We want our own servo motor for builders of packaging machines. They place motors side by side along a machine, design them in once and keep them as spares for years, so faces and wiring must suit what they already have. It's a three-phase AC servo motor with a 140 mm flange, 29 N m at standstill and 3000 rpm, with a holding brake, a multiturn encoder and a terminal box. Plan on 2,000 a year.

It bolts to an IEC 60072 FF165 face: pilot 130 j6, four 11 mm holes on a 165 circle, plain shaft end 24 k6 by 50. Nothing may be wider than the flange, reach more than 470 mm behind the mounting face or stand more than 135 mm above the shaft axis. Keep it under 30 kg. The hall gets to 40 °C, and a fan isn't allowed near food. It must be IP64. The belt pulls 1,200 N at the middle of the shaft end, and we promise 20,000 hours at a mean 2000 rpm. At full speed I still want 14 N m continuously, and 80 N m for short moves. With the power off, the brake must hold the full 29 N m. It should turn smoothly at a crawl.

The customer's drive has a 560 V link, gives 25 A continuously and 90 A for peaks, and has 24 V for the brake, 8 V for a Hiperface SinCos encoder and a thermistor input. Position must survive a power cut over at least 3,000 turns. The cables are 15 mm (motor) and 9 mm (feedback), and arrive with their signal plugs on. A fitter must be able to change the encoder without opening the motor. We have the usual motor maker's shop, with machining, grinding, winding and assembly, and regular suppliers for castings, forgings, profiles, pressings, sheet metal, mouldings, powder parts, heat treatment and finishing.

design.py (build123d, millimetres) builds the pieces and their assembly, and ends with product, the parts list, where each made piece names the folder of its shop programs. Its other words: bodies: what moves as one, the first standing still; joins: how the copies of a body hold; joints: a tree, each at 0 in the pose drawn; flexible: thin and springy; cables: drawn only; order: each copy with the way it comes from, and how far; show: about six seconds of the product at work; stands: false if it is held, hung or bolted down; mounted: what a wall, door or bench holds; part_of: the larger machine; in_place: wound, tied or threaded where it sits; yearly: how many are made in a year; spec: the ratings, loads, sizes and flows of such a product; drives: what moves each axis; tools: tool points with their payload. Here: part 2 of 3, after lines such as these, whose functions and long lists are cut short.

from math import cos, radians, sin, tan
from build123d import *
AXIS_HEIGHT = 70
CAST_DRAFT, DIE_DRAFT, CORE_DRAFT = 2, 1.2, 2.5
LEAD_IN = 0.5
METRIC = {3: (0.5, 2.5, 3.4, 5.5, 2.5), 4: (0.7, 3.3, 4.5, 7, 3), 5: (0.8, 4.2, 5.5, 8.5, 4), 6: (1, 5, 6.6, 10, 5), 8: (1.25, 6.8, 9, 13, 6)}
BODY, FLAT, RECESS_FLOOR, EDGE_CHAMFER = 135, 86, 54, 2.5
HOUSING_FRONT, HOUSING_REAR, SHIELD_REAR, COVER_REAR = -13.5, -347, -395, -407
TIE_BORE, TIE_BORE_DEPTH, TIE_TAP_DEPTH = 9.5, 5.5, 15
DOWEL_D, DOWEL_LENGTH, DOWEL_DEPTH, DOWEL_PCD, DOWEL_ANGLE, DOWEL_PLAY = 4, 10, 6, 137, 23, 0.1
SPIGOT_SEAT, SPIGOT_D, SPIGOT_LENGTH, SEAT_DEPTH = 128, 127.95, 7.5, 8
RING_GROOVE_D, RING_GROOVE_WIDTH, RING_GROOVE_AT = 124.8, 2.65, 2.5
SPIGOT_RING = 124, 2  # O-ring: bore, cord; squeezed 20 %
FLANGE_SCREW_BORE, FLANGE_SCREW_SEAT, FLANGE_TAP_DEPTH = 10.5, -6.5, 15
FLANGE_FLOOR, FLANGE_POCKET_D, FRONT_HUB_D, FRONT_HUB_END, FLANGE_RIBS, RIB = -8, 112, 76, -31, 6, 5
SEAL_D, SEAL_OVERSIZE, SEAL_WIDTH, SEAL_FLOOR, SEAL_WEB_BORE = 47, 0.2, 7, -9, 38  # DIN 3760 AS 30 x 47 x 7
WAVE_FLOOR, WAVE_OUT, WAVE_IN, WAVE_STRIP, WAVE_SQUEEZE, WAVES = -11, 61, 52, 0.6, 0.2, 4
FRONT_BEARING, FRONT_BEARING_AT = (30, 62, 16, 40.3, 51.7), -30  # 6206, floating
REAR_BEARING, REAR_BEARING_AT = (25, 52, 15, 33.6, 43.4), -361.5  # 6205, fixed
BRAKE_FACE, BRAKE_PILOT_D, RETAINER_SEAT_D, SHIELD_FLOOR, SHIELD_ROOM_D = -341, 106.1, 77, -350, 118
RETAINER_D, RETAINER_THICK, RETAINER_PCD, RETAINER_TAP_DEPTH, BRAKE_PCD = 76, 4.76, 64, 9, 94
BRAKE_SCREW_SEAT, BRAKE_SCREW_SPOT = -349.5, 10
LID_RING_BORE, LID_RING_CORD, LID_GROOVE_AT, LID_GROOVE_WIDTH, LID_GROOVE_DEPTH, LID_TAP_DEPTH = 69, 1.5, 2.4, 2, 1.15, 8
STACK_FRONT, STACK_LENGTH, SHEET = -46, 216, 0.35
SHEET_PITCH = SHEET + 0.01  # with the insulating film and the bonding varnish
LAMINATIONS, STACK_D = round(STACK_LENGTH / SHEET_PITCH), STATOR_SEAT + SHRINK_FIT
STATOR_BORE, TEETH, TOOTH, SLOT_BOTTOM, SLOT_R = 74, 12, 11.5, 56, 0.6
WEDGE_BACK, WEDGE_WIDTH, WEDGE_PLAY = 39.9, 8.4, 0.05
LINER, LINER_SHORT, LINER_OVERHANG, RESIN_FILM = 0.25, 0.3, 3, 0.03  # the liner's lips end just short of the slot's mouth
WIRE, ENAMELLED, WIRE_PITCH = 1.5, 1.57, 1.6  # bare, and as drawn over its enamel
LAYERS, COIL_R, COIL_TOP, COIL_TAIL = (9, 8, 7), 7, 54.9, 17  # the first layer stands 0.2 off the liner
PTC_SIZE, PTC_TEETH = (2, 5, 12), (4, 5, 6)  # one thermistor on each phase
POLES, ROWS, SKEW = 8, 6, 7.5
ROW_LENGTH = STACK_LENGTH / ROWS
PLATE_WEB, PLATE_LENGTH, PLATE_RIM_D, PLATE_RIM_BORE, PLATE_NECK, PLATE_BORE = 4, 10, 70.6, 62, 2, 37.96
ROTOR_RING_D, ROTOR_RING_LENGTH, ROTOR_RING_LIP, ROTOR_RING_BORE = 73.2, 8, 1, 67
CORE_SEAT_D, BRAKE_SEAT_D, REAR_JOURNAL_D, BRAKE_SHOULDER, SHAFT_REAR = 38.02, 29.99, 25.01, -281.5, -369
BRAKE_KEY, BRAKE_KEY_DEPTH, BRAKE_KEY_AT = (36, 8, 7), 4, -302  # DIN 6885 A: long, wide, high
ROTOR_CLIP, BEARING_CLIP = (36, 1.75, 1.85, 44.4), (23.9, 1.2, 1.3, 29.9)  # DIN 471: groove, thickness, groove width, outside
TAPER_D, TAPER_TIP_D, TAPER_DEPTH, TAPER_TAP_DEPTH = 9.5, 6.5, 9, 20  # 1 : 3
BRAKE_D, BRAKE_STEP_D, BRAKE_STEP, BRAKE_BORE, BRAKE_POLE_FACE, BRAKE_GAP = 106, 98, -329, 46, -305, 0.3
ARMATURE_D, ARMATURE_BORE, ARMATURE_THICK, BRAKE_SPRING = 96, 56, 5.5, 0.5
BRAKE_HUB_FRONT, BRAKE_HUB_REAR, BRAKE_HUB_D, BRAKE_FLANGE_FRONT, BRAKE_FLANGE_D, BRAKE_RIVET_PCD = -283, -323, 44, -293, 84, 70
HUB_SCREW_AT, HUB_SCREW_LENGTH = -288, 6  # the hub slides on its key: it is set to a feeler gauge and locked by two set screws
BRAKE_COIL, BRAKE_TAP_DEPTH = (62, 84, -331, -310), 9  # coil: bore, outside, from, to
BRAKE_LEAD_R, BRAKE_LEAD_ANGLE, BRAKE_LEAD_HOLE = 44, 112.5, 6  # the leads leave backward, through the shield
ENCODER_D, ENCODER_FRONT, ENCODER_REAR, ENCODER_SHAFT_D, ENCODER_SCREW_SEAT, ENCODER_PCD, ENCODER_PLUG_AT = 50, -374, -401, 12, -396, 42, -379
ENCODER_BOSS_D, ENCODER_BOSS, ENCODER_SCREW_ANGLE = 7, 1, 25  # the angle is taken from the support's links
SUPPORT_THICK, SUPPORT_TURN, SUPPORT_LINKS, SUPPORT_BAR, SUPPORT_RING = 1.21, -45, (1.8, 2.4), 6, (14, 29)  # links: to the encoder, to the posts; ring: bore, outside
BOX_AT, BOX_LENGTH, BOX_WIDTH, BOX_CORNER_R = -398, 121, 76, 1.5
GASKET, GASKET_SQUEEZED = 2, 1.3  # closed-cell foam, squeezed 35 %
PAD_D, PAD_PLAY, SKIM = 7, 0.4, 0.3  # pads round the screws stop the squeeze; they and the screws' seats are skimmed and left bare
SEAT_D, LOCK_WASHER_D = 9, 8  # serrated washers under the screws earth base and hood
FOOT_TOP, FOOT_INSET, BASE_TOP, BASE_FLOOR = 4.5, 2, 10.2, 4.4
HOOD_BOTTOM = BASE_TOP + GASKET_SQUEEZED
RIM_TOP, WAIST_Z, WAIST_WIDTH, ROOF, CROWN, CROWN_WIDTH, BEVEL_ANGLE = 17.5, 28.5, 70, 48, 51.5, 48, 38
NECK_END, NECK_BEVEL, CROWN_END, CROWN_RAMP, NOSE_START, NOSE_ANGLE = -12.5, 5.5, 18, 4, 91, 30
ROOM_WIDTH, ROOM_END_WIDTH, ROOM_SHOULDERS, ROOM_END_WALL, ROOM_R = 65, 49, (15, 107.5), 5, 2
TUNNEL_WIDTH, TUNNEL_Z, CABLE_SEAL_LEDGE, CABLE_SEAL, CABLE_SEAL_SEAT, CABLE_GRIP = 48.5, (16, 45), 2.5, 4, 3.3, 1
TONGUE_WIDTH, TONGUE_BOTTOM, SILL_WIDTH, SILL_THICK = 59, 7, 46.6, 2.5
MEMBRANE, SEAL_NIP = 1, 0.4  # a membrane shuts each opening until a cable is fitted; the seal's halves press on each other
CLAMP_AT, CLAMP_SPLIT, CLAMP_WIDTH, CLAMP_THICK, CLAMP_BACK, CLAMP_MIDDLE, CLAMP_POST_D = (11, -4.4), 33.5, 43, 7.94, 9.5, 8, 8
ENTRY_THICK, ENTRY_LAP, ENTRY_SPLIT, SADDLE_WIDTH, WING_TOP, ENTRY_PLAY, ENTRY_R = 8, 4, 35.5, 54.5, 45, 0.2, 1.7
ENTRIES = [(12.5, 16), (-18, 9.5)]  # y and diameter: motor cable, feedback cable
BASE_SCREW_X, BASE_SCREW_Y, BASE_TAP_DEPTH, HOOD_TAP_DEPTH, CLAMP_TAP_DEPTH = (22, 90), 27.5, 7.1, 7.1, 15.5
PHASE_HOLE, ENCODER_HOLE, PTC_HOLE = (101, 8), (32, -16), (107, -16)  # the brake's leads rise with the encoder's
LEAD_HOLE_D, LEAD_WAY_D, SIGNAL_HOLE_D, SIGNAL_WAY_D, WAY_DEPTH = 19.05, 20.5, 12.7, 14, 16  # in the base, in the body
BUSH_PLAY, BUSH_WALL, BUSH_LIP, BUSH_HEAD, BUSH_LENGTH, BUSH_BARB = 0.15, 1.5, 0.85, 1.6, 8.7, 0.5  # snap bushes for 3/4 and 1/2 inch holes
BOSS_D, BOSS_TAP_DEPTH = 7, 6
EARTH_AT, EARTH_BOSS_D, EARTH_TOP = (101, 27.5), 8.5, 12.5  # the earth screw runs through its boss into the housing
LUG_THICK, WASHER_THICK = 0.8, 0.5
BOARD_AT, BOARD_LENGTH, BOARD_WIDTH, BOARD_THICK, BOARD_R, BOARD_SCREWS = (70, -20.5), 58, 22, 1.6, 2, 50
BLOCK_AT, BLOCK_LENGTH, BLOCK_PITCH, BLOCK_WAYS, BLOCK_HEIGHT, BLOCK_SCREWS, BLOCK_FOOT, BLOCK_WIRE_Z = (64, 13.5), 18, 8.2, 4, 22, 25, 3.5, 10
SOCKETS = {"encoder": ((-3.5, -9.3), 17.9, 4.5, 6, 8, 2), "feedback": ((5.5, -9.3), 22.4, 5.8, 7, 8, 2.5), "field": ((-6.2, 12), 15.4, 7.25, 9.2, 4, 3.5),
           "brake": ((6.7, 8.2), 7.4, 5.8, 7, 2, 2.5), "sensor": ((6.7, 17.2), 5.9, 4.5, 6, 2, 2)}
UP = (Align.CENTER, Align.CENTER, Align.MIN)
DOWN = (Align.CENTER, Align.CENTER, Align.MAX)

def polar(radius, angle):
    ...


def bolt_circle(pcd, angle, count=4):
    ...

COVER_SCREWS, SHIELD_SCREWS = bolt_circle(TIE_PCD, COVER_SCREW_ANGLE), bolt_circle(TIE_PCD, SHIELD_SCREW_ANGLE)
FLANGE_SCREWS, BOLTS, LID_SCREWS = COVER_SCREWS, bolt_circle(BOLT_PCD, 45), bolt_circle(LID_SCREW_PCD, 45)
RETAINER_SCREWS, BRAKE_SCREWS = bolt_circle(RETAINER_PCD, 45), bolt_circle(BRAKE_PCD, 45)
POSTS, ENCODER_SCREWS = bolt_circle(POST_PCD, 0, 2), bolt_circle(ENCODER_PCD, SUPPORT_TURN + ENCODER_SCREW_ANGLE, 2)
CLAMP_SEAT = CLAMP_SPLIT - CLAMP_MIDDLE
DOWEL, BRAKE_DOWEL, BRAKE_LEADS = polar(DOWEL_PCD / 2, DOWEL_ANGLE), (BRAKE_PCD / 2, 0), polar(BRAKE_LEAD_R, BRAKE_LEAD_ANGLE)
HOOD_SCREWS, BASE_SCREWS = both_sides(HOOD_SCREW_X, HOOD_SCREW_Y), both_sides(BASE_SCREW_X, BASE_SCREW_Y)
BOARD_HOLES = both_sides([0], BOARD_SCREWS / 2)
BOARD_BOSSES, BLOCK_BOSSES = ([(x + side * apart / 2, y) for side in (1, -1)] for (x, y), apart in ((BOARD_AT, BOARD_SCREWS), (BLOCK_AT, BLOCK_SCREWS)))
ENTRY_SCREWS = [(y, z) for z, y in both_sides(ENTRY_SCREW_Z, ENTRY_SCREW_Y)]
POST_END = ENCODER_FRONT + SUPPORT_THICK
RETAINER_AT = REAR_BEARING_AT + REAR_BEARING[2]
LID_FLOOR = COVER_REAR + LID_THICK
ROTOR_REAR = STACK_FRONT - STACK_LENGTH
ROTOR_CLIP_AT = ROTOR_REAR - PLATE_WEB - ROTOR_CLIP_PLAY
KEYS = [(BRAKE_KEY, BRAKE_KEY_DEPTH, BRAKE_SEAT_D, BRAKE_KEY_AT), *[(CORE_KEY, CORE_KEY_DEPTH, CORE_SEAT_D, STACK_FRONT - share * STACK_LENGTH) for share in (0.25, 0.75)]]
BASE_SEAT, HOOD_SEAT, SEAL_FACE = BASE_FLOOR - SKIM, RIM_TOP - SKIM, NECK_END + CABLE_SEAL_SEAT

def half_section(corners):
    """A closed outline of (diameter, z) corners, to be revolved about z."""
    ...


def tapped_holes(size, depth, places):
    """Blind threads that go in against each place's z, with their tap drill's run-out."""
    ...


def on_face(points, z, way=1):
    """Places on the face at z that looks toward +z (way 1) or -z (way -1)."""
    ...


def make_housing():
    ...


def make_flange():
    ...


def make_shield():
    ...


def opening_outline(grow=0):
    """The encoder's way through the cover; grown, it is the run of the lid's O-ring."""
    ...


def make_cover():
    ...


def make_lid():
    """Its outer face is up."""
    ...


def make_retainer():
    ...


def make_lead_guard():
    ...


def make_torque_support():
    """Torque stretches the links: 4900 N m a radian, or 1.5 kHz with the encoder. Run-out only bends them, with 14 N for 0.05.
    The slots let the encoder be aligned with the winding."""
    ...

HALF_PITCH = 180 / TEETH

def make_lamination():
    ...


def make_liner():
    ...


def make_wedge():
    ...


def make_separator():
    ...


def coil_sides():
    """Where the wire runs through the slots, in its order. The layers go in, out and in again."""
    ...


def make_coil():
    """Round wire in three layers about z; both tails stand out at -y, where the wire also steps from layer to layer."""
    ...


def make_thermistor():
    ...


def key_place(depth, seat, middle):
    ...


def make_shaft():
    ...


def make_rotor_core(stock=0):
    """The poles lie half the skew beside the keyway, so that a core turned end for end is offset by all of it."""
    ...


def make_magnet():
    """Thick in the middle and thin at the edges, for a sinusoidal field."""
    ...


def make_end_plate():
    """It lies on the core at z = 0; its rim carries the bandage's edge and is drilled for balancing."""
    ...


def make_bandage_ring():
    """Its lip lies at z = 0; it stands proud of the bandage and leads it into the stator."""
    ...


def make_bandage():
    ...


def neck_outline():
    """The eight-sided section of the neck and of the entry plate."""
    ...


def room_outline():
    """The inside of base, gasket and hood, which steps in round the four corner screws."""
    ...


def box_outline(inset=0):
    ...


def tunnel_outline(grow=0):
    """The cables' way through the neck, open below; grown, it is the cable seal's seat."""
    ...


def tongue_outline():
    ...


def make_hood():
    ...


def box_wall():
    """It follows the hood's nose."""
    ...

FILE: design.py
def base_casting(stock=0):
    with BuildPart() as base:
        extrude(Plane.XY.offset(FOOT_TOP) * box_outline(), BASE_TOP - FOOT_TOP, taper=CAST_DRAFT)
        extrude(Plane.XY.offset(FOOT_TOP) * box_outline(FOOT_INSET), GASKET_SQUEEZED - FOOT_TOP, taper=CORE_DRAFT)
        extrude(Plane.XY.offset(TONGUE_BOTTOM) * tongue_outline(), BASE_TOP - TONGUE_BOTTOM, taper=CAST_DRAFT)
        with Locations((0, 0, FOOT_TOP)):
            Box(FOOT_INSET, TONGUE_WIDTH, TONGUE_BOTTOM - FOOT_TOP, align=(Align.MIN, Align.CENTER, Align.MIN))
        with BuildSketch(Plane.XY.offset(BASE_TOP)):
            with Locations((SEAL_FACE, 0)):
                RectangleRounded(SILL_THICK, SILL_WIDTH, 0.8, align=(Align.MIN, Align.CENTER))
        extrude(amount=TUNNEL_Z[0] - BASE_TOP, taper=DIE_DRAFT)
        extrude(Plane.XY.offset(BASE_TOP) * room_outline(), BASE_FLOOR - BASE_TOP, taper=1.5 * CORE_DRAFT, mode=Mode.SUBTRACT)
        with BuildSketch(Plane.XY.offset(BASE_TOP)):
            with Locations(*BOARD_BOSSES, *BLOCK_BOSSES):
                Circle(BOSS_D / 2)
            with Locations(BLOCK_AT):
                SlotOverall(BLOCK_WAYS * BLOCK_PITCH - 4, 3, rotation=90)
            with Locations(CLAMP_AT):
                Rectangle(CLAMP_AT[0] - 2, RIB, align=(Align.MAX, Align.CENTER))
            with Locations(EARTH_AT):
                Rectangle(RIB, EARTH_BOSS_D - 2, align=(Align.CENTER, Align.MIN))
        extrude(amount=BASE_FLOOR - BASE_TOP, taper=-CORE_DRAFT)
        for place, d, top in ((CLAMP_AT, CLAMP_POST_D, CLAMP_SEAT), (EARTH_AT, EARTH_BOSS_D, EARTH_TOP + stock)):
            with BuildSketch(Plane.XY.offset(top)):
                with Locations(place):
                    Circle(d / 2)
            extrude(amount=BASE_FLOOR - top, taper=-CAST_DRAFT)
        add(box_wall())
        for places, height in ((on_face(BASE_SCREWS, GASKET_SQUEEZED, -1) + on_face(HOOD_SCREWS, BASE_TOP), GASKET_SQUEEZED), (on_face([EARTH_AT], GASKET_SQUEEZED, -1), GASKET_SQUEEZED + SKIM)):
            with Locations(*places):
                Cone(PAD_D / 2, PAD_D / 2 - (height + stock) * tan(radians(CORE_DRAFT)), height + stock, align=UP)
    return base.part


def make_base():
    with BuildPart() as base:
        add(base_casting())
        with Locations(PHASE_HOLE):
            Hole(LEAD_HOLE_D / 2)
        with Locations(ENCODER_HOLE, PTC_HOLE):
            Hole(SIGNAL_HOLE_D / 2)
        with Locations(*BASE_SCREWS, EARTH_AT):
            Hole(METRIC[4][2] / 2)
        with Locations(*on_face(BASE_SCREWS, BASE_SEAT)):
            Cylinder(SEAT_D / 2, BASE_TOP - BASE_SEAT, align=UP, mode=Mode.SUBTRACT)
        add(tapped_holes(4, HOOD_TAP_DEPTH, on_face(HOOD_SCREWS, HOOD_BOTTOM)), mode=Mode.SUBTRACT)
        add(tapped_holes(4, CLAMP_TAP_DEPTH, on_face([CLAMP_AT], CLAMP_SEAT)), mode=Mode.SUBTRACT)
        add(tapped_holes(3, BOSS_TAP_DEPTH, on_face(BOARD_BOSSES + BLOCK_BOSSES, BASE_TOP)), mode=Mode.SUBTRACT)
    return base.part


def base_gasket_outline():
    with BuildSketch() as outline:
        add(box_outline(FOOT_INSET + 0.3))
        with Locations(PHASE_HOLE):
            Circle(LEAD_WAY_D / 2 + 0.5, mode=Mode.SUBTRACT)
        with Locations(ENCODER_HOLE, PTC_HOLE):
            Circle(SIGNAL_WAY_D / 2 + 0.5, mode=Mode.SUBTRACT)
        with Locations(*BASE_SCREWS, EARTH_AT):
            Circle((PAD_D + PAD_PLAY) / 2, mode=Mode.SUBTRACT)
    return outline.sketch


def hood_gasket_outline():
    """It runs out along the tongue and round the sill, where the cable seal stands on it."""
    with BuildSketch() as outline:
        add(box_outline(0.2))
        add(tongue_outline())
        add(room_outline(), mode=Mode.SUBTRACT)
        with Locations((SEAL_FACE - 0.1, 0)):
            RectangleRounded(ROOM_SHOULDERS[0] - SEAL_FACE + 2 * ROOM_R, ROOM_END_WIDTH, 1, align=(Align.MIN, Align.CENTER), mode=Mode.SUBTRACT)
        with Locations(*HOOD_SCREWS):
            Circle((PAD_D + PAD_PLAY) / 2, mode=Mode.SUBTRACT)
    return outline.sketch


def make_base_gasket():
    with BuildPart() as gasket:
        extrude(base_gasket_outline(), GASKET)
    return gasket.part


def make_hood_gasket():
    with BuildPart() as gasket:
        extrude(hood_gasket_outline(), GASKET)
    return gasket.part


def seal_half(low, high):
    """The seal parts through both openings like the entry plate, so that cables go in with their plugs on."""
    with BuildPart() as seal:
        with BuildSketch():
            add(tunnel_outline(CABLE_SEAL_LEDGE))
            with Locations((0, low)):
                Rectangle(BOX_WIDTH, high - low, align=(Align.CENTER, Align.MIN), mode=Mode.INTERSECT)
        extrude(amount=CABLE_SEAL)
        for y, d in ENTRIES:
            with Locations((y, ENTRY_SPLIT)):
                Cylinder(d / 2 - CABLE_GRIP, CABLE_SEAL - MEMBRANE, align=UP, mode=Mode.SUBTRACT)
    return seal.part


def make_cable_seal():
    return seal_half(HOOD_BOTTOM, ENTRY_SPLIT + SEAL_NIP / 2)


def make_upper_cable_seal():
    return seal_half(ENTRY_SPLIT - SEAL_NIP / 2, CROWN)


def clamp_outline():
    """Seen along the cables, with the split at y = 0; the seats are 2 shallower than half the largest cable, and grip from 13 and 6.5 up."""
    with BuildSketch() as outline:
        Rectangle(CLAMP_WIDTH, CLAMP_BACK, align=(Align.CENTER, Align.MIN))
        chamfer(outline.vertices().group_by(Axis.Y)[-1], 2)
        with Locations((CLAMP_AT[1], CLAMP_MIDDLE)):
            RectangleRounded(CLAMP_POST_D + 3, CLAMP_BACK, 0.8, align=(Align.CENTER, Align.MIN), mode=Mode.SUBTRACT)
        for y, d in ENTRIES:
            with Locations((y, CLAMP_SPLIT - ENTRY_SPLIT)):
                Circle(d / 2, mode=Mode.SUBTRACT)
    return outline.sketch


def make_cable_clamp():
    """Two of these bars and one screw squeeze both cables on their folded-back shields."""
    with BuildPart() as bar:
        extrude(clamp_outline(), CLAMP_THICK)
        with Locations(Location((CLAMP_AT[1], 0, CLAMP_THICK / 2), (90, 0, 0))):
            Hole(METRIC[4][2] / 2)
    return bar.part


def entry_layers(saddle):
    """Outer and inner layer of the entry plate or of the saddle. The saddle fills the plate's fork, and its wings lie behind the fork's legs."""
    play = ENTRY_PLAY if saddle else 0
    with BuildSketch() as fork:
        with Locations((0, ENTRY_SPLIT - play)):
            Rectangle(SADDLE_WIDTH - 2 * play, CROWN, align=(Align.CENTER, Align.MAX))
        fillet(fork.vertices().group_by(Axis.Y)[-1], ENTRY_R)
    with BuildSketch() as wings:
        with Locations((0, WING_TOP - play)):
            Rectangle(BOX_WIDTH + 4, CROWN, align=(Align.CENTER, Align.MAX))
        with Locations((0, ENTRY_SPLIT - play)):
            Rectangle(SADDLE_WIDTH - 2 * ENTRY_R + 2 * play, CROWN, align=(Align.CENTER, Align.MIN), mode=Mode.SUBTRACT)
        fillet([v for v in wings.vertices() if abs(v.X) < SADDLE_WIDTH / 2 + 1], ENTRY_R)
    layers = []
    for share in (fork, wings):
        with BuildSketch() as layer:
            add(neck_outline())
            add(share.sketch, mode=Mode.INTERSECT if saddle else Mode.SUBTRACT)
            for y, d in ENTRIES:
                with Locations((y, ENTRY_SPLIT)):
                    Circle(d / 2, mode=Mode.SUBTRACT)
        layers.append(layer.sketch)
    return layers


def entry_piece(saddle):
    """Drawn across the neck; z is 0 at the outer face and runs toward the hood."""
    outer, inner = entry_layers(saddle)
    with BuildPart() as piece:
        extrude(outer, ENTRY_THICK - ENTRY_LAP, dir=(0, 0, 1))
        extrude(Plane.XY.offset(ENTRY_THICK - ENTRY_LAP) * inner, ENTRY_LAP, dir=(0, 0, 1))
        with Locations(*ENTRY_SCREWS):
            Hole(METRIC[4][2] / 2)
    return piece.part


def make_entry_plate():
    return entry_piece(saddle=False)


def make_cable_saddle():
    return entry_piece(saddle=True)


def make_board():
    with BuildPart() as board:
        with BuildSketch():
            RectangleRounded(BOARD_WIDTH, BOARD_LENGTH, BOARD_R)
            with Locations(*BOARD_HOLES):
                Circle(1.6, mode=Mode.SUBTRACT)
        extrude(amount=BOARD_THICK)
    return board.part


# ---- Bought pieces

def make_ring(bore, outside, width):
    with BuildPart() as ring:
        Cylinder(outside / 2, width, align=UP)
        Hole(bore / 2)
    return ring.part


def make_cap_screw(size, length):
    pitch, _, _, head, key = METRIC[size]
    with BuildPart() as screw:
        revolve(half_section([(0, size), (head - size / 5, size), (head, 0.9 * size), (head, 0), (size, 0), (size, 0.6 * pitch - length), (size - 1.2 * pitch, -length), (0, -length)]), Axis.Z)
        with BuildSketch(Plane.XY.offset(size)):
            RegularPolygon(key / 2, 6, major_radius=False)
        extrude(amount=-0.55 * size, mode=Mode.SUBTRACT)
    return screw.part


def make_countersunk_screw(length):
    """ISO 10642 M4."""
    with BuildPart() as screw:
        revolve(half_section([(0, 0), (8.96, 0), (4, -2.48), (4, 0.4 - length), (3.2, -length), (0, -length)]), Axis.Z)
        with BuildSketch():
            RegularPolygon(1.25, 6, major_radius=False)
        extrude(amount=-1.8, mode=Mode.SUBTRACT)
    return screw.part


def make_button_screw(length):
    """ISO 7380 M4."""
    with BuildPart() as screw:
        revolve(half_section([(0, 2.2), (3.4, 2.2), (6, 1.4), (7.6, 0.4), (7.6, 0), (4, 0), (4, 0.4 - length), (3.2, -length), (0, -length)]), Axis.Z)
        with BuildSketch(Plane.XY.offset(2.2)):
            RegularPolygon(1.25, 6, major_radius=False)
        extrude(amount=-1.5, mode=Mode.SUBTRACT)
    return screw.part


def make_set_screw(length):
    """ISO 4026 M5."""
    with BuildPart() as screw:
        revolve(half_section([(0, 0), (5, 0), (5, 0.75 - length), (3.5, -length), (0, -length)]), Axis.Z)
        with BuildSketch():
            RegularPolygon(1.25, 6, major_radius=False)
        extrude(amount=-2, mode=Mode.SUBTRACT)
    return screw.part


def make_dowel():
    with BuildPart() as dowel:
        Cylinder(DOWEL_D / 2, DOWEL_LENGTH, align=UP)
        chamfer(dowel.edges().filter_by(GeomType.CIRCLE), 0.4)
    return dowel.part


def make_o_ring(bore, cord):
    with BuildPart() as ring:
        Torus((bore + cord) / 2, cord / 2)
    return ring.part


def make_spigot_ring():
    """Stretched on to its spigot, it lies midway between the groove's floor and the seat."""
    cord = SPIGOT_RING[1]
    return make_o_ring((RING_GROOVE_D + SPIGOT_SEAT) / 2 - cord, cord)


def make_lid_ring():
    """It is laid round the cover's opening."""
    run = opening_outline(LID_GROOVE_AT).wire()
    with BuildPart() as ring:
        with BuildSketch(Plane(run @ 0, z_dir=run % 0)):
            Circle(LID_RING_CORD / 2)
        sweep(path=run)
    return ring.part


def ball_track(bearing):
    """The radius on which the balls run, and their own."""
    bore, outside, _, inner_shoulder, outer_shoulder = bearing
    return (bore + outside) / 4, 0.4 * (outer_shoulder - inner_shoulder)


def make_inner_ring(bearing):
    bore, _, width, shoulder, _ = bearing
    track, ball = ball_track(bearing)
    with BuildPart() as ring:
        add(make_ring(bore, shoulder, width))
        with Locations((0, 0, width / 2)):
            Torus(track, ball + 0.05, mode=Mode.SUBTRACT)
    return ring.part


def make_outer_ring(bearing):
    """With both seals and the row of balls."""
    _, outside, width, inner_shoulder, shoulder = bearing
    track, ball = ball_track(bearing)
    with BuildPart() as ring:
        add(make_ring(shoulder, outside, width))
        with Locations((0, 0, 0.5), (0, 0, width - 1.5)):
            add(make_ring(inner_shoulder + 0.2, outside, 1))
        with Locations((0, 0, width / 2)):
            Torus(track, ball)
    return ring.part


def make_shaft_seal():
    lip, outside = FRONT_BEARING[0] - SEAL_OVERSIZE, SEAL_D + SEAL_OVERSIZE
    with BuildPart() as seal:
        revolve(half_section([(outside, 0), (outside, SEAL_WIDTH), (lip + 1, SEAL_WIDTH), (lip + 2, 4), (lip, 1.8), (lip + 2, 0.8), (lip + 5, 0.8), (lip + 5, SEAL_WIDTH - 2),
                              (SEAL_D - 4, SEAL_WIDTH - 2), (SEAL_D - 4, 0)]), Axis.Z)
    return seal.part


def make_wave_spring():
    # It is 5.3 high when free, and drawn just higher than its room
    height, steps = WAVE_FLOOR - FRONT_BEARING_AT - FRONT_BEARING[2] + WAVE_SQUEEZE, 8
    with BuildPart() as wave:
        for k in range(steps + 1):
            rise = (height - WAVE_STRIP) * (1 - cos(radians(360 * k / steps))) / 2
            with BuildSketch(Plane.XZ.rotated((0, 0, 360 / WAVES * k / steps))):
                with Locations((WAVE_IN / 2, rise)):
                    Rectangle((WAVE_OUT - WAVE_IN) / 2, WAVE_STRIP, align=(Align.MIN, Align.MIN))
        loft()
    with BuildPart() as spring:
        with PolarLocations(0, WAVES):
            add(wave.part)
    return spring.part


def make_circlip(clip):
    groove, thick, _, outside = clip
    with BuildPart() as circlip:
        with BuildSketch():
            with Locations((0, -0.6)):
                Circle(outside / 2 - 0.6)
            with Locations(*[(side * 3.6, groove / 2 + 1.8) for side in (1, -1)]):
                Circle(2.4)
                Circle(1, mode=Mode.SUBTRACT)
            Circle(groove / 2, mode=Mode.SUBTRACT)
            Rectangle(2.6, outside, align=(Align.CENTER, Align.MIN), mode=Mode.SUBTRACT)
        extrude(amount=-thick)
    return circlip.part


def make_key(sizes):
    length, width, height = sizes
    with BuildPart() as key:
        with BuildSketch():
            SlotOverall(length, width)
        extrude(amount=height)
    return key.part


def make_brake_body():
    """Yoke, ring magnet and both poles; the coil lies in the groove between the poles."""
    bore, outside, rear, _ = BRAKE_COIL
    with BuildPart() as body:
        revolve(half_section([(BRAKE_BORE, BRAKE_FACE), (BRAKE_D - 1, BRAKE_FACE), (BRAKE_D, BRAKE_FACE + 0.5), (BRAKE_D, BRAKE_STEP), (BRAKE_STEP_D, BRAKE_STEP), (BRAKE_STEP_D, BRAKE_POLE_FACE),
                              (outside, BRAKE_POLE_FACE), (outside, rear), (bore, rear), (bore, BRAKE_POLE_FACE), (BRAKE_BORE, BRAKE_POLE_FACE)]), Axis.Z)
        with Locations(*on_face(BRAKE_SCREWS, BRAKE_FACE, -1)):
            Cylinder(5 / 2, BRAKE_TAP_DEPTH, align=DOWN, mode=Mode.SUBTRACT)
        with Locations(*on_face([BRAKE_DOWEL], BRAKE_FACE, -1)):
            Cylinder((DOWEL_D + DOWEL_PLAY) / 2, DOWEL_DEPTH, align=DOWN, mode=Mode.SUBTRACT)
        with Locations(*on_face([BRAKE_LEADS], BRAKE_FACE, -1)):
            Cylinder(BRAKE_LEAD_HOLE / 2, rear - BRAKE_FACE + 4, align=DOWN, mode=Mode.SUBTRACT)
    return body.part


def make_brake_coil():
    bore, outside, rear, front = BRAKE_COIL
    return make_ring(bore, outside, front - rear)


# Where the set screws' tips bear: one on the key, one on the shaft
HUB_SCREWS = [Location(Plane((*polar(radius, angle), HUB_SCREW_AT), z_dir=(*polar(1, angle), 0))) for radius, angle in ((BRAKE_SEAT_D / 2 - BRAKE_KEY_DEPTH + BRAKE_KEY[2], 90), (BRAKE_SEAT_D / 2, 180))]


def make_brake_armature():
    """Hub, flat spring and armature, riveted together."""
    armature = BRAKE_POLE_FACE + BRAKE_GAP
    spring, flange = armature + ARMATURE_THICK, armature + ARMATURE_THICK + BRAKE_SPRING
    with BuildPart() as hub:
        revolve(half_section([(30, BRAKE_HUB_REAR), (BRAKE_HUB_D, BRAKE_HUB_REAR), (BRAKE_HUB_D, flange), (ARMATURE_BORE + 4, flange), (ARMATURE_BORE + 4, spring), (ARMATURE_BORE, spring),
                              (ARMATURE_BORE, armature), (ARMATURE_D, armature), (ARMATURE_D, spring), (BRAKE_FLANGE_D - 4, spring), (BRAKE_FLANGE_D - 4, flange), (BRAKE_FLANGE_D, flange),
                              (BRAKE_FLANGE_D, BRAKE_FLANGE_FRONT), (BRAKE_HUB_D + 4, BRAKE_FLANGE_FRONT), (BRAKE_HUB_D + 4, BRAKE_HUB_FRONT), (31, BRAKE_HUB_FRONT), (30, BRAKE_HUB_FRONT - LEAD_IN)]), Axis.Z)
        with Locations(*on_face(bolt_circle(BRAKE_RIVET_PCD, 30, 3), BRAKE_FLANGE_FRONT)):
            Cylinder(5, BRAKE_FLANGE_FRONT - flange, align=DOWN, mode=Mode.SUBTRACT)
            Cylinder(3.5, BRAKE_FLANGE_FRONT - flange, align=DOWN)
        with BuildSketch(Plane.XY.offset(BRAKE_HUB_FRONT)):
            Rectangle(BRAKE_KEY[1], 15 + BRAKE_KEY[2] - BRAKE_KEY_DEPTH + 0.3, align=(Align.CENTER, Align.MIN))
        extrude(amount=BRAKE_HUB_REAR - BRAKE_HUB_FRONT, mode=Mode.SUBTRACT)
        with Locations(*HUB_SCREWS):
            Cylinder(5 / 2, 20, mode=Mode.SUBTRACT)
    return hub.part


def make_encoder_body():
    with BuildPart() as body:
        revolve(half_section([(ENCODER_SHAFT_D + 0.2, ENCODER_FRONT - ENCODER_BOSS), (ENCODER_D, ENCODER_FRONT - ENCODER_BOSS), (ENCODER_D, ENCODER_FRONT - 10), (ENCODER_D - 2, ENCODER_FRONT - 10),
                              (ENCODER_D - 2, ENCODER_REAR + 1), (ENCODER_D - 4, ENCODER_REAR), (ENCODER_SHAFT_D + 8, ENCODER_REAR), (ENCODER_SHAFT_D + 0.2, ENCODER_REAR + 3)]), Axis.Z)
        with Locations((0, ENCODER_D / 2, ENCODER_PLUG_AT)):
            Box(14, 8, 6)
        with Locations(*on_face(ENCODER_SCREWS, ENCODER_FRONT)):
            Cylinder(ENCODER_BOSS_D / 2, ENCODER_BOSS, align=DOWN)
            Cylinder(3 / 2, 7, align=DOWN, mode=Mode.SUBTRACT)
    return body.part


def make_encoder_shaft():
    tip = TAPER_DEPTH - 1.5
    tip_d = TAPER_D - tip * (TAPER_D - TAPER_TIP_D) / TAPER_DEPTH
    with BuildPart() as shaft:
        revolve(half_section([(METRIC[4][2], SHAFT_REAR + tip), (tip_d, SHAFT_REAR + tip), (TAPER_D, SHAFT_REAR), (TAPER_D, SHAFT_REAR - 2), (ENCODER_SHAFT_D, SHAFT_REAR - 2),
                              (ENCODER_SHAFT_D, ENCODER_SCREW_SEAT), (METRIC[4][2], ENCODER_SCREW_SEAT)]), Axis.Z)
    return shaft.part


def make_lead_bush(hole):
    """Two sprung fingers catch under the base's floor."""
    catch, root, d = GASKET_SQUEEZED - BASE_FLOOR - 0.1, 1 - BUSH_LENGTH, hole - BUSH_PLAY
    bore, rim = d - 2 * BUSH_WALL, d + 2 * BUSH_LIP
    with BuildPart() as finger:
        revolve(half_section([(d - 2, root), (d, root), (d + 2 * BUSH_BARB, catch), (d - 1, catch)]), Axis.Z, 24)
    with BuildPart() as bush:
        revolve(half_section([(bore, -BUSH_LENGTH), (d, -BUSH_LENGTH), (d, 0), (rim, 0), (rim, BUSH_HEAD), (bore + 2, BUSH_HEAD), (bore, 0)]), Axis.Z)
        with Locations((0, 0, root)):
            Box(rim, 0.3 * d, -root - 1, align=UP, mode=Mode.SUBTRACT)
        with PolarLocations(0, 2, -12):
            add(finger.part)
    return bush.part


BLOCK_WAY_Y = [(k - (BLOCK_WAYS - 1) / 2) * BLOCK_PITCH for k in range(BLOCK_WAYS)]


def make_terminal_block():
    """U, V, W and earth, from -y to +y."""
    with BuildPart() as block:
        Box(BLOCK_LENGTH, BLOCK_WAYS * BLOCK_PITCH + 2, BLOCK_HEIGHT, align=UP)
        chamfer(block.edges().filter_by(Axis.Y).group_by(Axis.Z)[-1], 1.5)
        Box(BLOCK_SCREWS + 8, 8, BLOCK_FOOT, align=UP)
        with GridLocations(BLOCK_SCREWS, 0, 2, 1):
            Hole(METRIC[3][2] / 2)
        for side in (1, -1):
            with Locations(*[(side * 4.5, y, BLOCK_HEIGHT) for y in BLOCK_WAY_Y]):
                Cylinder(2.75, 4, align=DOWN, mode=Mode.SUBTRACT)
            with Locations(*[(side * BLOCK_LENGTH / 2, y, BLOCK_WIRE_Z) for y in BLOCK_WAY_Y]):
                Box(6, 5.5, 6, mode=Mode.SUBTRACT)
    return block.part


def make_earth_lug():
    with BuildPart() as lug:
        Cylinder(4, LUG_THICK, align=UP)
        with Locations((-4, 0, 0)):
            Box(8, 4.4, LUG_THICK, align=UP)
        with Locations((-8.5, 0, 2.4)):
            Cylinder(2.6, 6, rotation=(0, 90, 0))
        Hole(2.15)
    return lug.part


def make_socket(name):
    """A shrouded header with a keyway."""
    _, length, width, height, _, _ = SOCKETS[name]
    with BuildPart() as socket:
        Box(width, length, height, align=UP)
        with Locations((0, 0, 2)):
            Box(width - 1.2, length - 1.2, height, align=UP, mode=Mode.SUBTRACT)
        with Locations((width / 2, 0, 3)):
            Box(2, 1.6, height, align=UP, mode=Mode.SUBTRACT)
    return socket.part


def make_plug(name):
    _, length, width, height, _, _ = SOCKETS[name]
    with BuildPart() as plug:
        with Locations((0, 0, 2)):
            Box(width - 1.2, length - 1.2, height, align=UP)
        with Locations((width / 2 - 0.6, 0, 3)):
            Box(1, 1.4, height - 1, align=UP)
    return plug.part


# ---- Assembly

MOTOR = Location(Plane((0, 0, AXIS_HEIGHT), x_dir=(0, 1, 0), z_dir=(1, 0, 0)))
BOX = Pos(BOX_AT, 0, AXIS_HEIGHT + BODY / 2)
ENTRY = BOX * Location(Plane.YZ.offset(NECK_END - ENTRY_THICK))
BOARD = BOX * Pos(*BOARD_AT, BASE_TOP) * Rot(0, 0, -90)
FLIP = Rot(180, 0, 0)
TOOTH_ANGLES = [k * 360 / TEETH for k in range(TEETH)]
ROW_PLACES = [Pos(0, 0, STACK_FRONT - (row + 0.5) * ROW_LENGTH) * Rot(0, 180 * (row >= ROWS / 2), 0) for row in range(ROWS)]
MAGNET_PLACES = [MOTOR * row * Rot(0, 0, k * 360 / POLES - SKEW / 2) for row in ROW_PLACES for k in range(POLES)]
COIL_PLACE = Location(Plane((COIL_TOP, 0, STACK_FRONT - STACK_LENGTH / 2), x_dir=(0, 1, 0), z_dir=(1, 0, 0)))
SEPARATOR_PLACE = Location(Plane.XZ) * Pos(WEDGE_BACK + RESIN_FILM, STACK_FRONT - STACK_LENGTH / 2, -LINER / 2)
PTC_PLACE = Pos(COIL_TOP - WIRE_PITCH + ENAMELLED / 2, -COIL_R + PTC_SIZE[1] / 2, ROTOR_REAR - LINER_OVERHANG - 0.5)
SEAL = ENTRY * Pos(0, 0, ENTRY_THICK - (CABLE_SEAL - CABLE_SEAL_SEAT) / 2)
CLAMP = BOX * Pos(CLAMP_AT[0], 0, CLAMP_SPLIT) * Location(Plane.YZ)
RING_AT = RING_GROOVE_AT + RING_GROOVE_WIDTH / 2
SUNK = (GASKET - GASKET_SQUEEZED) / 2


def at(z):
    return MOTOR * Pos(0, 0, z)


def on_board(name):
    return BOARD * Pos(*SOCKETS[name][0], BOARD_THICK)


if __name__ == "__main__":
    lamination, liner, coil, wedge, core, magnet = make_lamination(), make_liner(), make_coil(), make_wedge(), make_rotor_core(), make_magnet()
    end_plate, bandage_ring, spigot_ring, dowel, bush = make_end_plate(), make_bandage_ring(), make_spigot_ring(), make_dowel(), make_lead_bush(SIGNAL_HOLE_D)
    thermistor, separator, clamp, lock_washer = make_thermistor(), make_separator(), make_cable_clamp(), make_ring(4.3, LOCK_WASHER_D, WASHER_THICK)
    assembly = Compound(children=[
        MOTOR * make_housing(),  # Housing-1
        MOTOR * make_flange(),  # Front flange-1
        MOTOR * make_shield(),  # Rear shield-1
        MOTOR * make_cover(),  # Rear cover-1
        at(COVER_REAR) * FLIP * make_lid(),  # Encoder lid-1
        *[at(STACK_FRONT - k * SHEET_PITCH - SHEET) * lamination for k in range(LAMINATIONS)],  # Stator lamination
        *[at(STACK_FRONT + LINER_OVERHANG) * Rot(0, 0, a + HALF_PITCH) * liner for a in TOOTH_ANGLES],  # Slot liner
        *[MOTOR * Rot(0, 0, a) * COIL_PLACE * coil for a in TOOTH_ANGLES],  # Tooth coil
        *[MOTOR * Rot(0, 0, a + HALF_PITCH) * SEPARATOR_PLACE * separator for a in TOOTH_ANGLES],  # Phase separator
        *[at(STACK_FRONT + LINER_OVERHANG) * Rot(0, 0, a + HALF_PITCH) * wedge for a in TOOTH_ANGLES],  # Slot wedge
        *[MOTOR * Rot(0, 0, TOOTH_ANGLES[k]) * PTC_PLACE * thermistor for k in PTC_TEETH],  # Thermistor
        MOTOR * make_shaft(),  # Shaft-1
        *[MOTOR * key_place(*place) * make_key(sizes) for sizes, *place in KEYS[1:]],  # Core key
        *[MOTOR * row * core for row in ROW_PLACES],  # Rotor core
        *[place * magnet for place in MAGNET_PLACES],  # Magnet
        *[place * end_plate for place in (at(STACK_FRONT), at(ROTOR_REAR) * FLIP)],  # Rotor end plate
        at(ROTOR_CLIP_AT) * make_circlip(ROTOR_CLIP),  # Rotor circlip-1
        at(STACK_FRONT) * make_bandage(),  # Bandage-1
        *[place * Pos(0, 0, PLATE_LENGTH + ROTOR_RING_LIP) * FLIP * bandage_ring for place in (at(STACK_FRONT), at(ROTOR_REAR) * FLIP)],  # Bandage ring
        at(FRONT_BEARING_AT) * make_inner_ring(FRONT_BEARING),  # Front bearing inner ring-1
        at(FRONT_BEARING_AT) * make_outer_ring(FRONT_BEARING),  # Front bearing outer ring-1
        at(REAR_BEARING_AT) * make_inner_ring(REAR_BEARING),  # Rear bearing inner ring-1
        at(REAR_BEARING_AT) * make_outer_ring(REAR_BEARING),  # Rear bearing outer ring-1
        at(FRONT_BEARING_AT + FRONT_BEARING[2] - WAVE_SQUEEZE / 2) * make_wave_spring(),  # Wave spring-1
        at(SEAL_FLOOR) * make_shaft_seal(),  # Shaft seal-1
        at(RETAINER_AT) * make_retainer(),  # Bearing retainer-1
        at(REAR_BEARING_AT) * make_circlip(BEARING_CLIP),  # Bearing circlip-1
        MOTOR * make_brake_body(),  # Brake body-1
        at(BRAKE_COIL[2]) * make_brake_coil(),  # Brake coil-1
        MOTOR * make_brake_armature(),  # Brake armature-1
        MOTOR * key_place(*KEYS[0][1:]) * make_key(BRAKE_KEY),  # Brake key-1
        *[MOTOR * p * Pos(0, 0, HUB_SCREW_LENGTH) * make_set_screw(HUB_SCREW_LENGTH) for p in HUB_SCREWS],  # Hub screw

        at(BRAKE_STEP) * make_lead_guard(),  # Lead guard-1
        MOTOR * make_encoder_body(),  # Encoder body-1
        MOTOR * make_encoder_shaft(),  # Encoder shaft-1
        at(ENCODER_FRONT) * Rot(0, 0, SUPPORT_TURN) * make_torque_support(),  # Torque support-1
        *[at(z) * spigot_ring for z in (HOUSING_FRONT - RING_AT, HOUSING_REAR + RING_AT, SHIELD_REAR + RING_AT)],  # Spigot O-ring
        at(LID_FLOOR + LID_GROOVE_DEPTH / 2) * make_lid_ring(),  # Lid O-ring-1
        *[at(z - DOWEL_LENGTH / 2) * Pos(*p) * dowel for z, p in ((HOUSING_FRONT, DOWEL), (HOUSING_REAR, DOWEL), (SHIELD_REAR, DOWEL), (BRAKE_FACE, BRAKE_DOWEL))],  # Dowel
        BOX * Pos(0, 0, -SUNK) * make_base_gasket(),  # Base gasket-1
        BOX * make_base(),  # Box base-1
        BOX * Pos(0, 0, BASE_TOP - SUNK) * make_hood_gasket(),  # Hood gasket-1
        BOX * make_hood(),  # Box hood-1
        SEAL * make_cable_seal(),  # Cable seal-1
        SEAL * make_upper_cable_seal(),  # Upper cable seal-1
        ENTRY * make_cable_saddle(),  # Cable saddle-1
        ENTRY * make_entry_plate(),  # Entry plate-1
        *[CLAMP * Rot(turn, 0, 0) * Pos(0, 0, -CLAMP_THICK / 2) * clamp for turn in (180, 0)],  # Cable clamp
        BOX * Pos(*PHASE_HOLE, BASE_FLOOR) * make_lead_bush(LEAD_HOLE_D),  # Lead bush-1
        *[BOX * p * bush for p in on_face([ENCODER_HOLE, PTC_HOLE], BASE_FLOOR)],  # Signal bush
        BOX * Pos(*BLOCK_AT, BASE_TOP) * make_terminal_block(),  # Terminal block-1
        BOX * Pos(*EARTH_AT, EARTH_TOP) * make_earth_lug(),  # Earth lug-1
        BOARD * make_board(),  # Terminal board-1
        on_board("encoder") * make_socket("encoder"),  # Encoder socket-1
        on_board("encoder") * make_plug("encoder"),  # Encoder plug-1
        on_board("feedback") * make_socket("feedback"),  # Feedback socket-1
        on_board("field") * make_socket("field"),  # Field terminals-1
        on_board("brake") * make_socket("brake"),  # Brake socket-1
        on_board("brake") * make_plug("brake"),  # Brake plug-1
        on_board("sensor") * make_socket("sensor"),  # Sensor socket-1
        on_board("sensor") * make_plug("sensor"),  # Sensor plug-1
        *[MOTOR * p * make_cap_screw(6, 20) for p in on_face(FLANGE_SCREWS, FLANGE_SCREW_SEAT)],  # Flange screw
        *[MOTOR * p * make_cap_screw(5, 55) for p in on_face(SHIELD_SCREWS, SHIELD_REAR + TIE_BORE_DEPTH, -1)],  # Shield screw
        *[MOTOR * p * make_cap_screw(5, 20) for p in on_face(COVER_SCREWS, COVER_REAR + TIE_BORE_DEPTH, -1)],  # Cover screw
        *[MOTOR * p * make_countersunk_screw(10) for p in on_face(LID_SCREWS, COVER_REAR, -1)],  # Lid screw
        *[MOTOR * p * make_cap_screw(5, 16) for p in on_face(BRAKE_SCREWS, BRAKE_SCREW_SEAT, -1)],  # Brake screw
        *[MOTOR * p * make_countersunk_screw(12) for p in on_face(RETAINER_SCREWS, RETAINER_AT + RETAINER_THICK)],  # Retainer screw
        at(ENCODER_SCREW_SEAT) * FLIP * make_cap_screw(4, 45),  # Encoder screw-1
        *[MOTOR * p * make_cap_screw(3, 6) for p in on_face(ENCODER_SCREWS, POST_END) + on_face(POSTS, ENCODER_FRONT, -1)],  # Support screw
        *[BOX * p * lock_washer for p in on_face(BASE_SCREWS, BASE_SEAT) + on_face(HOOD_SCREWS, HOOD_SEAT)],  # Serrated washer
        *[BOX * p * make_button_screw(10) for p in on_face(BASE_SCREWS, BASE_SEAT + WASHER_THICK)],  # Base screw
        *[BOX * p * make_cap_screw(3, 6) for p in on_face(BOARD_BOSSES, BASE_TOP + BOARD_THICK)],  # Board screw
        *[BOX * p * make_cap_screw(3, 8) for p in on_face(BLOCK_BOSSES, BASE_TOP + BLOCK_FOOT)],  # Block screw
        BOX * Pos(*EARTH_AT, EARTH_TOP + LUG_THICK) * make_ring(4.3, 9, WASHER_THICK),  # Earth washer-1
        BOX * Pos(*EARTH_AT, EARTH_TOP + LUG_THICK + WASHER_THICK) * make_cap_screw(4, 20),  # Earth screw-1
        BOX * Pos(*CLAMP_AT, CLAMP_SPLIT + CLAMP_MIDDLE) * make_button_screw(30),  # Clamp screw-1
        *[BOX * p * make_cap_screw(4, 12) for p in on_face(HOOD_SCREWS, HOOD_SEAT + WASHER_THICK)],  # Hood screw
        *[ENTRY * p * make_cap_screw(4, 16) for p in on_face(ENTRY_SCREWS, 0, -1)],  # Entry screw
    ])


# Rails, all from the drive in the cabinet:
#   U, V, W   560 V link, 22 A at standstill, 77 A peak   terminal block -> three 4 mm2 leads -> two paths of two coils a phase -> two star points
#   earth     terminal block -> 4 mm2 lead -> lug on a bare boss of the base -> earth screw, and a bare pad on a bare land -> housing; serrated washers -> screws -> hood and shield
#   brake     24 V DC, 1.1 A, from the drive's brake output   field terminals 3, 4 -> board, with suppressor -> brake plug -> coil
#   encoder   8 V DC, 60 mA, sine, cosine and RS-485 pairs   feedback socket -> board -> encoder plug -> four twisted pairs
#   PTC       the drive's thermistor input   field terminals 1, 2 -> board -> sensor plug -> three thermistors in series
# Fuses, current limit and stop circuit are the drive's: it slows the shaft, drops the brake's 24 V and cuts the phases.
# The motor cable's brake and thermistor pairs keep their own screens and jackets until they have passed behind the wall; like the feedback cable, they bring their plug.
PHASES, LEAD_D, LINK_D, SIGNAL_D, PAIR_D = 3, 3, 2.2, 1.4, 2
TAIL_END, LEAD_R = ROTOR_REAR - LINER_OVERHANG - COIL_TAIL, 59
FIRST_TAIL, LAST_TAIL = (Vector(COIL_TOP + side.Z, side.X) for side in (coil_sides()[0], coil_sides()[-1]))


def way_point(place, point, direction):
    return ["frame", list((place * Pos(*point)).position), list((Location((0, 0, 0), place.orientation) * Pos(*direction)).position.normalized())]


def cable(d, colour, *points):
    return {"d": d, "finish": f"{colour} plastic", "through": list(points)}


def link(start, end, colour, steps=4, level=0):
    """A lead laid round the coil ends, brazed to one tail at each end, sleeved, and laced down before impregnation."""
    sweep_angle = -end.get_signed_angle(start, Vector(0, 0, 1)) % 360
    spots = [start.normalized().rotate(Axis.Z, sweep_angle * k / steps) * (start.length + (end.length - start.length) * k / steps) - Vector(0, 0, level * LINK_D * (0 < k < steps)) for k in range(steps + 1)]
    ways = [spots[min(k + 1, steps)] - spots[max(k - 1, 0)] for k in range(steps + 1)]
    return cable(LINK_D, colour, *[way_point(at(TAIL_END - LINK_D / 2), p, w) for p, w in zip(spots, ways)])


def tail(which, tooth):
    return which.rotate(Axis.Z, TOOTH_ANGLES[tooth % TEETH])


def plug_top(name, across=0):
    return way_point(on_board(name), (0, across, SOCKETS[name][3] + 2), (0, 0, -1))


def block_way(way):
    return way_point(BOX * Pos(*BLOCK_AT), (BLOCK_LENGTH / 2 - 3, BLOCK_WAY_Y[way], BASE_TOP + BLOCK_WIRE_Z), (-1, 0, 0))


def through_bush(hole, dx, dy, *heights):
    return [way_point(BOX * Pos(*hole), (dx, dy, z), (0, 0, 1)) for z in heights]


def round_bore(angle, z, way):
    """A point under the housing's wall, outside the lead guard."""
    return way_point(at(z) * Rot(0, 0, angle), (LEAD_R, 0, 0), (0, way, -0.2))


def phase_lead(phase):
    tooth = FIRST_TOOTH + PHASES - 1 - phase
    detour = [round_bore(TOOTH_ANGLES[tooth] + 22, TAIL_END - 11, 1)] * (tooth == FIRST_TOOTH)
    return cable(LEAD_D, COLOURS[phase], way_point(at(TAIL_END), tail(FIRST_TAIL, tooth), (0, 0, -1)), *detour, *through_bush(PHASE_HOLE, 0, (phase - 1) * (LEAD_D + 0.4), 1), block_way(phase))


def out_of_encoder_room(x, y, plug, across, height):
    """Through the rear bush, and in a loop down to a plug."""
    end = (on_board(plug) * Pos(0, across)).position - BOX.position
    run = [way_point(BOX, (ENCODER_HOLE[0] + x + 10, ENCODER_HOLE[1] + y - 1, height), (1, 0, 0)), way_point(BOX, (end.X - 7, end.Y + 0.5, height), (1, 0, 0))]
    return [*through_bush(ENCODER_HOLE, x, y, -10, BASE_TOP + 8), *run, plug_top(plug, across)]


def encoder_pair(k, colour):
    x, y = (k // 2 - 0.5) * (PAIR_D + 0.2), (k % 2 - 0.5) * (PAIR_D + 0.2)
    start = way_point(MOTOR, ((k - 1.5) * (PAIR_D + 0.4), ENCODER_D / 2 + 4, ENCODER_PLUG_AT), (0, 1, 0))
    return cable(PAIR_D, colour, start, *out_of_encoder_room(x + 1, y, "encoder", (k - 1.5) * 4, 27 + PAIR_D * (k // 2)))


def brake_lead(side, colour):
    """It belongs to the shield's group, and meets nothing that turns."""
    x, y = BRAKE_LEADS
    start = [way_point(MOTOR, (x + side * 0.8, y + dy, z), (0, 0, -1)) for dy, z in ((-1.5, BRAKE_COIL[2] + 1), (0, BRAKE_FACE), (0, SHIELD_FLOOR - 6))]
    return cable(SIGNAL_D, colour, *start, *out_of_encoder_room(-2.5, side * 0.8, "brake", side * 1.25, 33 + side * 0.8))


def thermistor_end(tooth, side, way):
    """way is 1 if the lead leaves the thermistor and -1 if it arrives."""
    return way_point(MOTOR * Rot(0, 0, TOOTH_ANGLES[tooth]) * PTC_PLACE, (PTC_SIZE[0] / 2, side * SIGNAL_D, -PTC_SIZE[2]), (0.6 * way, 0, -way))


def thermistor_link(tooth):
    return cable(SIGNAL_D, "white", thermistor_end(tooth, 1, 1), round_bore(TOOTH_ANGLES[tooth] + 10, TAIL_END - 4, 1), thermistor_end(tooth + 1, -1, -1))


def thermistor_lead(tooth, side):
    """In a silicone and glass sleeve, for reinforced insulation, and through a bush of its own."""
    run = [round_bore(angle - 20, TAIL_END - 8, -1) for angle in TOOTH_ANGLES[tooth:PTC_TEETH[0]:-1]]
    over = way_point(BOX, (PTC_HOLE[0] - 10, PTC_HOLE[1] - 6, 28 + side), (-1, -0.5, 0))
    return cable(PAIR_D, "white", thermistor_end(tooth, side, 1), *run, *through_bush(PTC_HOLE, side * 1.1, 0, -2, BASE_TOP + 8), over, plug_top("sensor", -side))


COLOURS, FIRST_TOOTH = ("black", "brown", "grey"), 1
LEADING = range(FIRST_TOOTH, FIRST_TOOTH + PHASES)  # the teeth on which the phases enter; each feeds the tooth opposite too
cables = [
    *[phase_lead(k) for k in range(PHASES)],
    *[link(tail(FIRST_TAIL, tooth + TEETH // 2), tail(FIRST_TAIL, tooth), COLOURS[2 - k], 12, k + 1) for k, tooth in enumerate(LEADING)],
    *[link(tail(LAST_TAIL, tooth + half), tail(FIRST_TAIL, tooth + half + PHASES), COLOURS[2 - k]) for k, tooth in enumerate(LEADING) for half in (0, TEETH // 2)],
    *[link(tail(LAST_TAIL, tooth + half + PHASES), tail(LAST_TAIL, tooth + half + PHASES + 1), "blue", 2) for tooth in LEADING[:-1] for half in (0, TEETH // 2)],
    cable(LEAD_D, "green", way_point(BOX, (EARTH_AT[0] - 9, EARTH_AT[1], EARTH_TOP + 2.4), (-1, 0, 0.1)), block_way(PHASES)),
    *[brake_lead(side, colour) for side, colour in ((1, "red"), (-1, "blue"))],
    thermistor_lead(PTC_TEETH[0], -1),
    thermistor_lead(PTC_TEETH[-1], 1),
    *[thermistor_link(tooth) for tooth in PTC_TEETH[:-1]],
    *[encoder_pair(k, colour) for k, colour in enumerate(("orange", "white", "pink", "yellow"))],
]


def copies(name, count):
    return [f"{name}-{k + 1}" for k in range(count)]


def put(names, way, travel):
    return {"put": names, "from": way, "travel": travel}


def magnet_steps():
    """Each magnet is laid between its ribs from outside."""
    return [put([name], list(place.x_axis.direction), 10) for name, place in zip(MAGNETS, MAGNET_PLACES)]


def female(size, points, start, end):
    return [{"male": False, "d": size, "pitch": METRIC[size][0], "from": [x, y, start], "to": [x, y, end]} for x, y in points]


FRONT, REAR, ABOVE = [1, 0, 0], [-1, 0, 0], [0, 0, 1]
SHEETS, LINERS, COILS, WEDGES = copies("Stator lamination", LAMINATIONS), copies("Slot liner", TEETH), copies("Tooth coil", TEETH), copies("Slot wedge", TEETH)
CORES, MAGNETS, THERMISTORS = copies("Rotor core", ROWS), copies("Magnet", ROWS * POLES), copies("Thermistor", len(PTC_TEETH))
SEPARATORS, LOCK_WASHERS = copies("Phase separator", TEETH), copies("Serrated washer", 8)
PAINT = "black paint"
BRAKE = "permanent-magnet holding brake 36 N m, 24 V 26 W"
ENCODER = "SinCos multiturn encoder, Hiperface, 1024 periods, 4096 turns, 7 to 12 V, taper shaft"
FRONT_BEARING_NAME = "deep-groove ball bearing 6206-2RS C3, 30 x 62 x 16"
REAR_BEARING_NAME = "deep-groove ball bearing 6205-2RS C3, 25 x 52 x 15"

product = {
    "name": "AC servo motor, 140 mm flange, with brake and multiturn encoder",
    "yearly": 2000,
    "pieces": {
        "Housing": {"folder": "housing", "material": "aluminium 6063-T6", "finish": PAINT},
        "Front flange": {"folder": "front_flange", "material": "aluminium A356", "finish": PAINT},
        "Rear shield": {"folder": "rear_shield", "material": "aluminium A356", "finish": PAINT},
        "Rear cover": {"folder": "rear_cover", "material": "aluminium A356", "finish": PAINT},
        "Encoder lid": {"folder": "encoder_lid", "material": "aluminium 6061-T6", "finish": PAINT},
        "Stator lamination": {"folder": "stator_lamination", "material": "electrical steel M270-35A", "finish": "steel"},
        "Slot liner": {"folder": "slot_liner", "material": "PET", "finish": "white plastic", "flexible": True},  # class F DMD: polyester film between two polyester fleeces
        "Phase separator": {"folder": "phase_separator", "material": "PET", "finish": "white plastic"},  # class F DMD
        "Tooth coil": {"folder": "tooth_coil", "material": "copper", "finish": "copper"},  # enamelled wire of grade 2, class 200
        "Slot wedge": {"folder": "slot_wedge", "material": "phenolic laminate", "finish": "brown plastic"},
        "Shaft": {"folder": "shaft", "material": "alloy steel 42CrMo4", "finish": "steel"},
        "Rotor core": {"folder": "rotor_core", "material": "sintered steel", "finish": "steel"},
        "Rotor end plate": {"folder": "rotor_end_plate", "material": "aluminium 6061-T6", "finish": "aluminium"},
        "Bandage ring": {"folder": "bandage_ring", "material": "stainless steel 304", "finish": "stainless steel"},
        "Bearing retainer": {"folder": "bearing_retainer", "material": "mild steel S235", "finish": "zinc steel"},
        "Torque support": {"folder": "torque_support", "material": "stainless spring steel 301", "finish": "stainless steel"},
        "Lead guard": {"folder": "lead_guard", "material": "phenolic laminate", "finish": "brown plastic"},
        "Box base": {"folder": "box_base", "material": "aluminium A380", "finish": PAINT},
        "Box hood": {"folder": "box_hood", "material": "aluminium A380", "finish": PAINT},
        "Entry plate": {"folder": "entry_plate", "material": "aluminium 6061-T6", "finish": PAINT},
        "Cable saddle": {"folder": "cable_saddle", "material": "aluminium 6061-T6", "finish": PAINT},
        "Cable clamp": {"folder": "cable_clamp", "material": "aluminium 6061-T6", "finish": "aluminium"},
        "Base gasket": {"folder": "base_gasket", "material": "foam", "finish": "black foam"},
        "Hood gasket": {"folder": "hood_gasket", "material": "foam", "finish": "black foam"},
        "Cable seal": {"folder": "cable_seal", "material": "rubber NBR", "finish": "black rubber"},
        "Upper cable seal": {"folder": "upper_cable_seal", "material": "rubber NBR", "finish": "black rubber"},
        "Terminal board": {"folder": "terminal_board", "material": "FR4", "finish": "green plastic"},
        "Magnet": {"bought": "NdFeB arc magnet N40UH, 23 x 4 x 35.8, nickel plated", "material": "NdFeB", "finish": "nickel", "grams": 20},
        "Bandage": {"bought": "glass-fibre banding tape with epoxy, 0.3 thick", "material": "glass fibre", "finish": "#c9b56a plastic", "grams": 30},
        "Thermistor": {"bought": "PTC thermistor 130 C, one of a set of three, DIN 44082", "material": "epoxy", "finish": "blue plastic", "grams": 0.3},
        "Front bearing inner ring": {"bought": FRONT_BEARING_NAME, "material": "bearing steel 100Cr6", "finish": "steel", "grams": 65},
        "Front bearing outer ring": {"bought": FRONT_BEARING_NAME, "material": "bearing steel 100Cr6", "finish": "steel", "grams": 135},
        "Rear bearing inner ring": {"bought": REAR_BEARING_NAME, "material": "bearing steel 100Cr6", "finish": "steel", "grams": 42},
        "Rear bearing outer ring": {"bought": REAR_BEARING_NAME, "material": "bearing steel 100Cr6", "finish": "steel", "grams": 88},
        "Wave spring": {"bought": "wave spring washer for 62 mm bearings, 200 N at 3 mm", "material": "spring steel", "finish": "blackened steel", "grams": 4, "flexible": True},
        "Shaft seal": {"bought": "radial shaft seal DIN 3760 AS 30 x 47 x 7 FKM", "material": "rubber FKM", "finish": "brown rubber", "grams": 12},
        "Bearing circlip": {"bought": "circlip DIN 471 25 x 1.2", "material": "spring steel", "finish": "blackened steel", "grams": 2, "flexible": True},
        "Rotor circlip": {"bought": "circlip DIN 471 38 x 1.75", "material": "spring steel", "finish": "blackened steel", "grams": 5, "flexible": True},
        "Core key": {"bought": "parallel key DIN 6885 A 10 x 8 x 90", "material": "steel C45", "finish": "steel", "grams": 55},
        "Brake key": {"bought": "parallel key DIN 6885 A 8 x 7 x 36", "material": "steel C45", "finish": "steel", "grams": 15},
        "Brake body": {"bought": BRAKE, "material": "steel", "finish": "zinc steel", "grams": 1200, "threads": female(5, BRAKE_SCREWS, BRAKE_FACE, BRAKE_FACE + BRAKE_TAP_DEPTH)},
        "Brake coil": {"bought": BRAKE, "material": "copper", "finish": "copper", "grams": 280},
        "Brake armature": {"bought": "armature with set-screw hub, bore 30, for the 36 N m permanent-magnet brake", "material": "steel", "finish": "blackened steel", "grams": 630,
                           "threads": [{"male": False, "d": 5, "pitch": METRIC[5][0], "from": list(p.position), "to": list((p * Pos(0, 0, HUB_SCREW_LENGTH)).position)} for p in HUB_SCREWS]},
        "Encoder body": {"bought": ENCODER, "material": "aluminium", "finish": "aluminium", "grams": 170, "threads": female(3, ENCODER_SCREWS, ENCODER_FRONT, ENCODER_FRONT - 7)},
        "Encoder shaft": {"bought": ENCODER, "material": "stainless steel 304", "finish": "stainless steel", "grams": 25},
        "Spigot O-ring": {"bought": "ORING {}x{}".format(*SPIGOT_RING), "material": "rubber FKM"},
        "Lid O-ring": {"bought": f"O-ring {LID_RING_BORE} x {LID_RING_CORD} FKM", "material": "rubber FKM", "finish": "black rubber", "grams": 0.7},
        "Dowel": {"bought": f"ISO2338 {DOWEL_D}x{DOWEL_LENGTH}"},
        "Lead bush": {"bought": "insulating snap bush for a 19 mm hole", "material": "PA6", "finish": "black plastic", "grams": 1},
        "Signal bush": {"bought": "insulating snap bush for a 12.7 mm hole", "material": "PA6", "finish": "black plastic", "grams": 0.6},
        "Terminal block": {"bought": "terminal block, 4 ways, 6 mm2, 690 V 41 A", "material": "PA6", "finish": "grey plastic", "grams": 40},
        "Earth lug": {"bought": "ring cable lug DIN 46234 4-6", "material": "copper", "finish": "tin", "grams": 1.4},
        "Encoder socket": {"bought": "connector JST PH, 8 ways, header and plug", "material": "PA6", "finish": "white plastic", "grams": 0.6},
        "Encoder plug": {"bought": "connector JST PH, 8 ways, header and plug", "material": "PA6", "finish": "white plastic", "grams": 0.6},
        "Feedback socket": {"bought": "header JST XH, 8 ways", "material": "PA6", "finish": "white plastic", "grams": 1},
        "Field terminals": {"bought": "upright header for a plug-in terminal block, 4 ways, 3.5 pitch, 160 V 8 A", "material": "PA6", "finish": "green plastic", "grams": 3},
        "Brake socket": {"bought": "connector JST XH, 2 ways, 3 A, header and plug", "material": "PA6", "finish": "white plastic", "grams": 0.3},
        "Brake plug": {"bought": "connector JST XH, 2 ways, 3 A, header and plug", "material": "PA6", "finish": "white plastic", "grams": 0.3},
        "Sensor socket": {"bought": "connector JST PH, 2 ways, header and plug", "material": "PA6", "finish": "white plastic", "grams": 0.2},
        "Sensor plug": {"bought": "connector JST PH, 2 ways, header and plug", "material": "PA6", "finish": "white plastic", "grams": 0.2},
        # The screws of flange, shield, brake, hub, retainer, encoder and support are set with medium threadlocker.
        "Flange screw": {"bought": "ISO4762 M6x20"},
        "Shield screw": {"bought": "ISO4762 M5x55"},
        "Cover screw": {"bought": "ISO4762 M5x20", "finish": "blackened steel"},
        "Lid screw": {"bought": "ISO10642 M4x10", "finish": "blackened steel"},
        "Brake screw": {"bought": "ISO4762 M5x16"},
        "Hub screw": {"bought": f"ISO4026 M5x{HUB_SCREW_LENGTH}"},
        "Retainer screw": {"bought": "ISO10642 M4x12"},
        "Encoder screw": {"bought": "ISO4762 M4x45"},
        "Support screw": {"bought": "ISO4762 M3x6"},
        "Base screw": {"bought": "ISO7380 M4x10"},  # the low head stays clear of the pins under the board
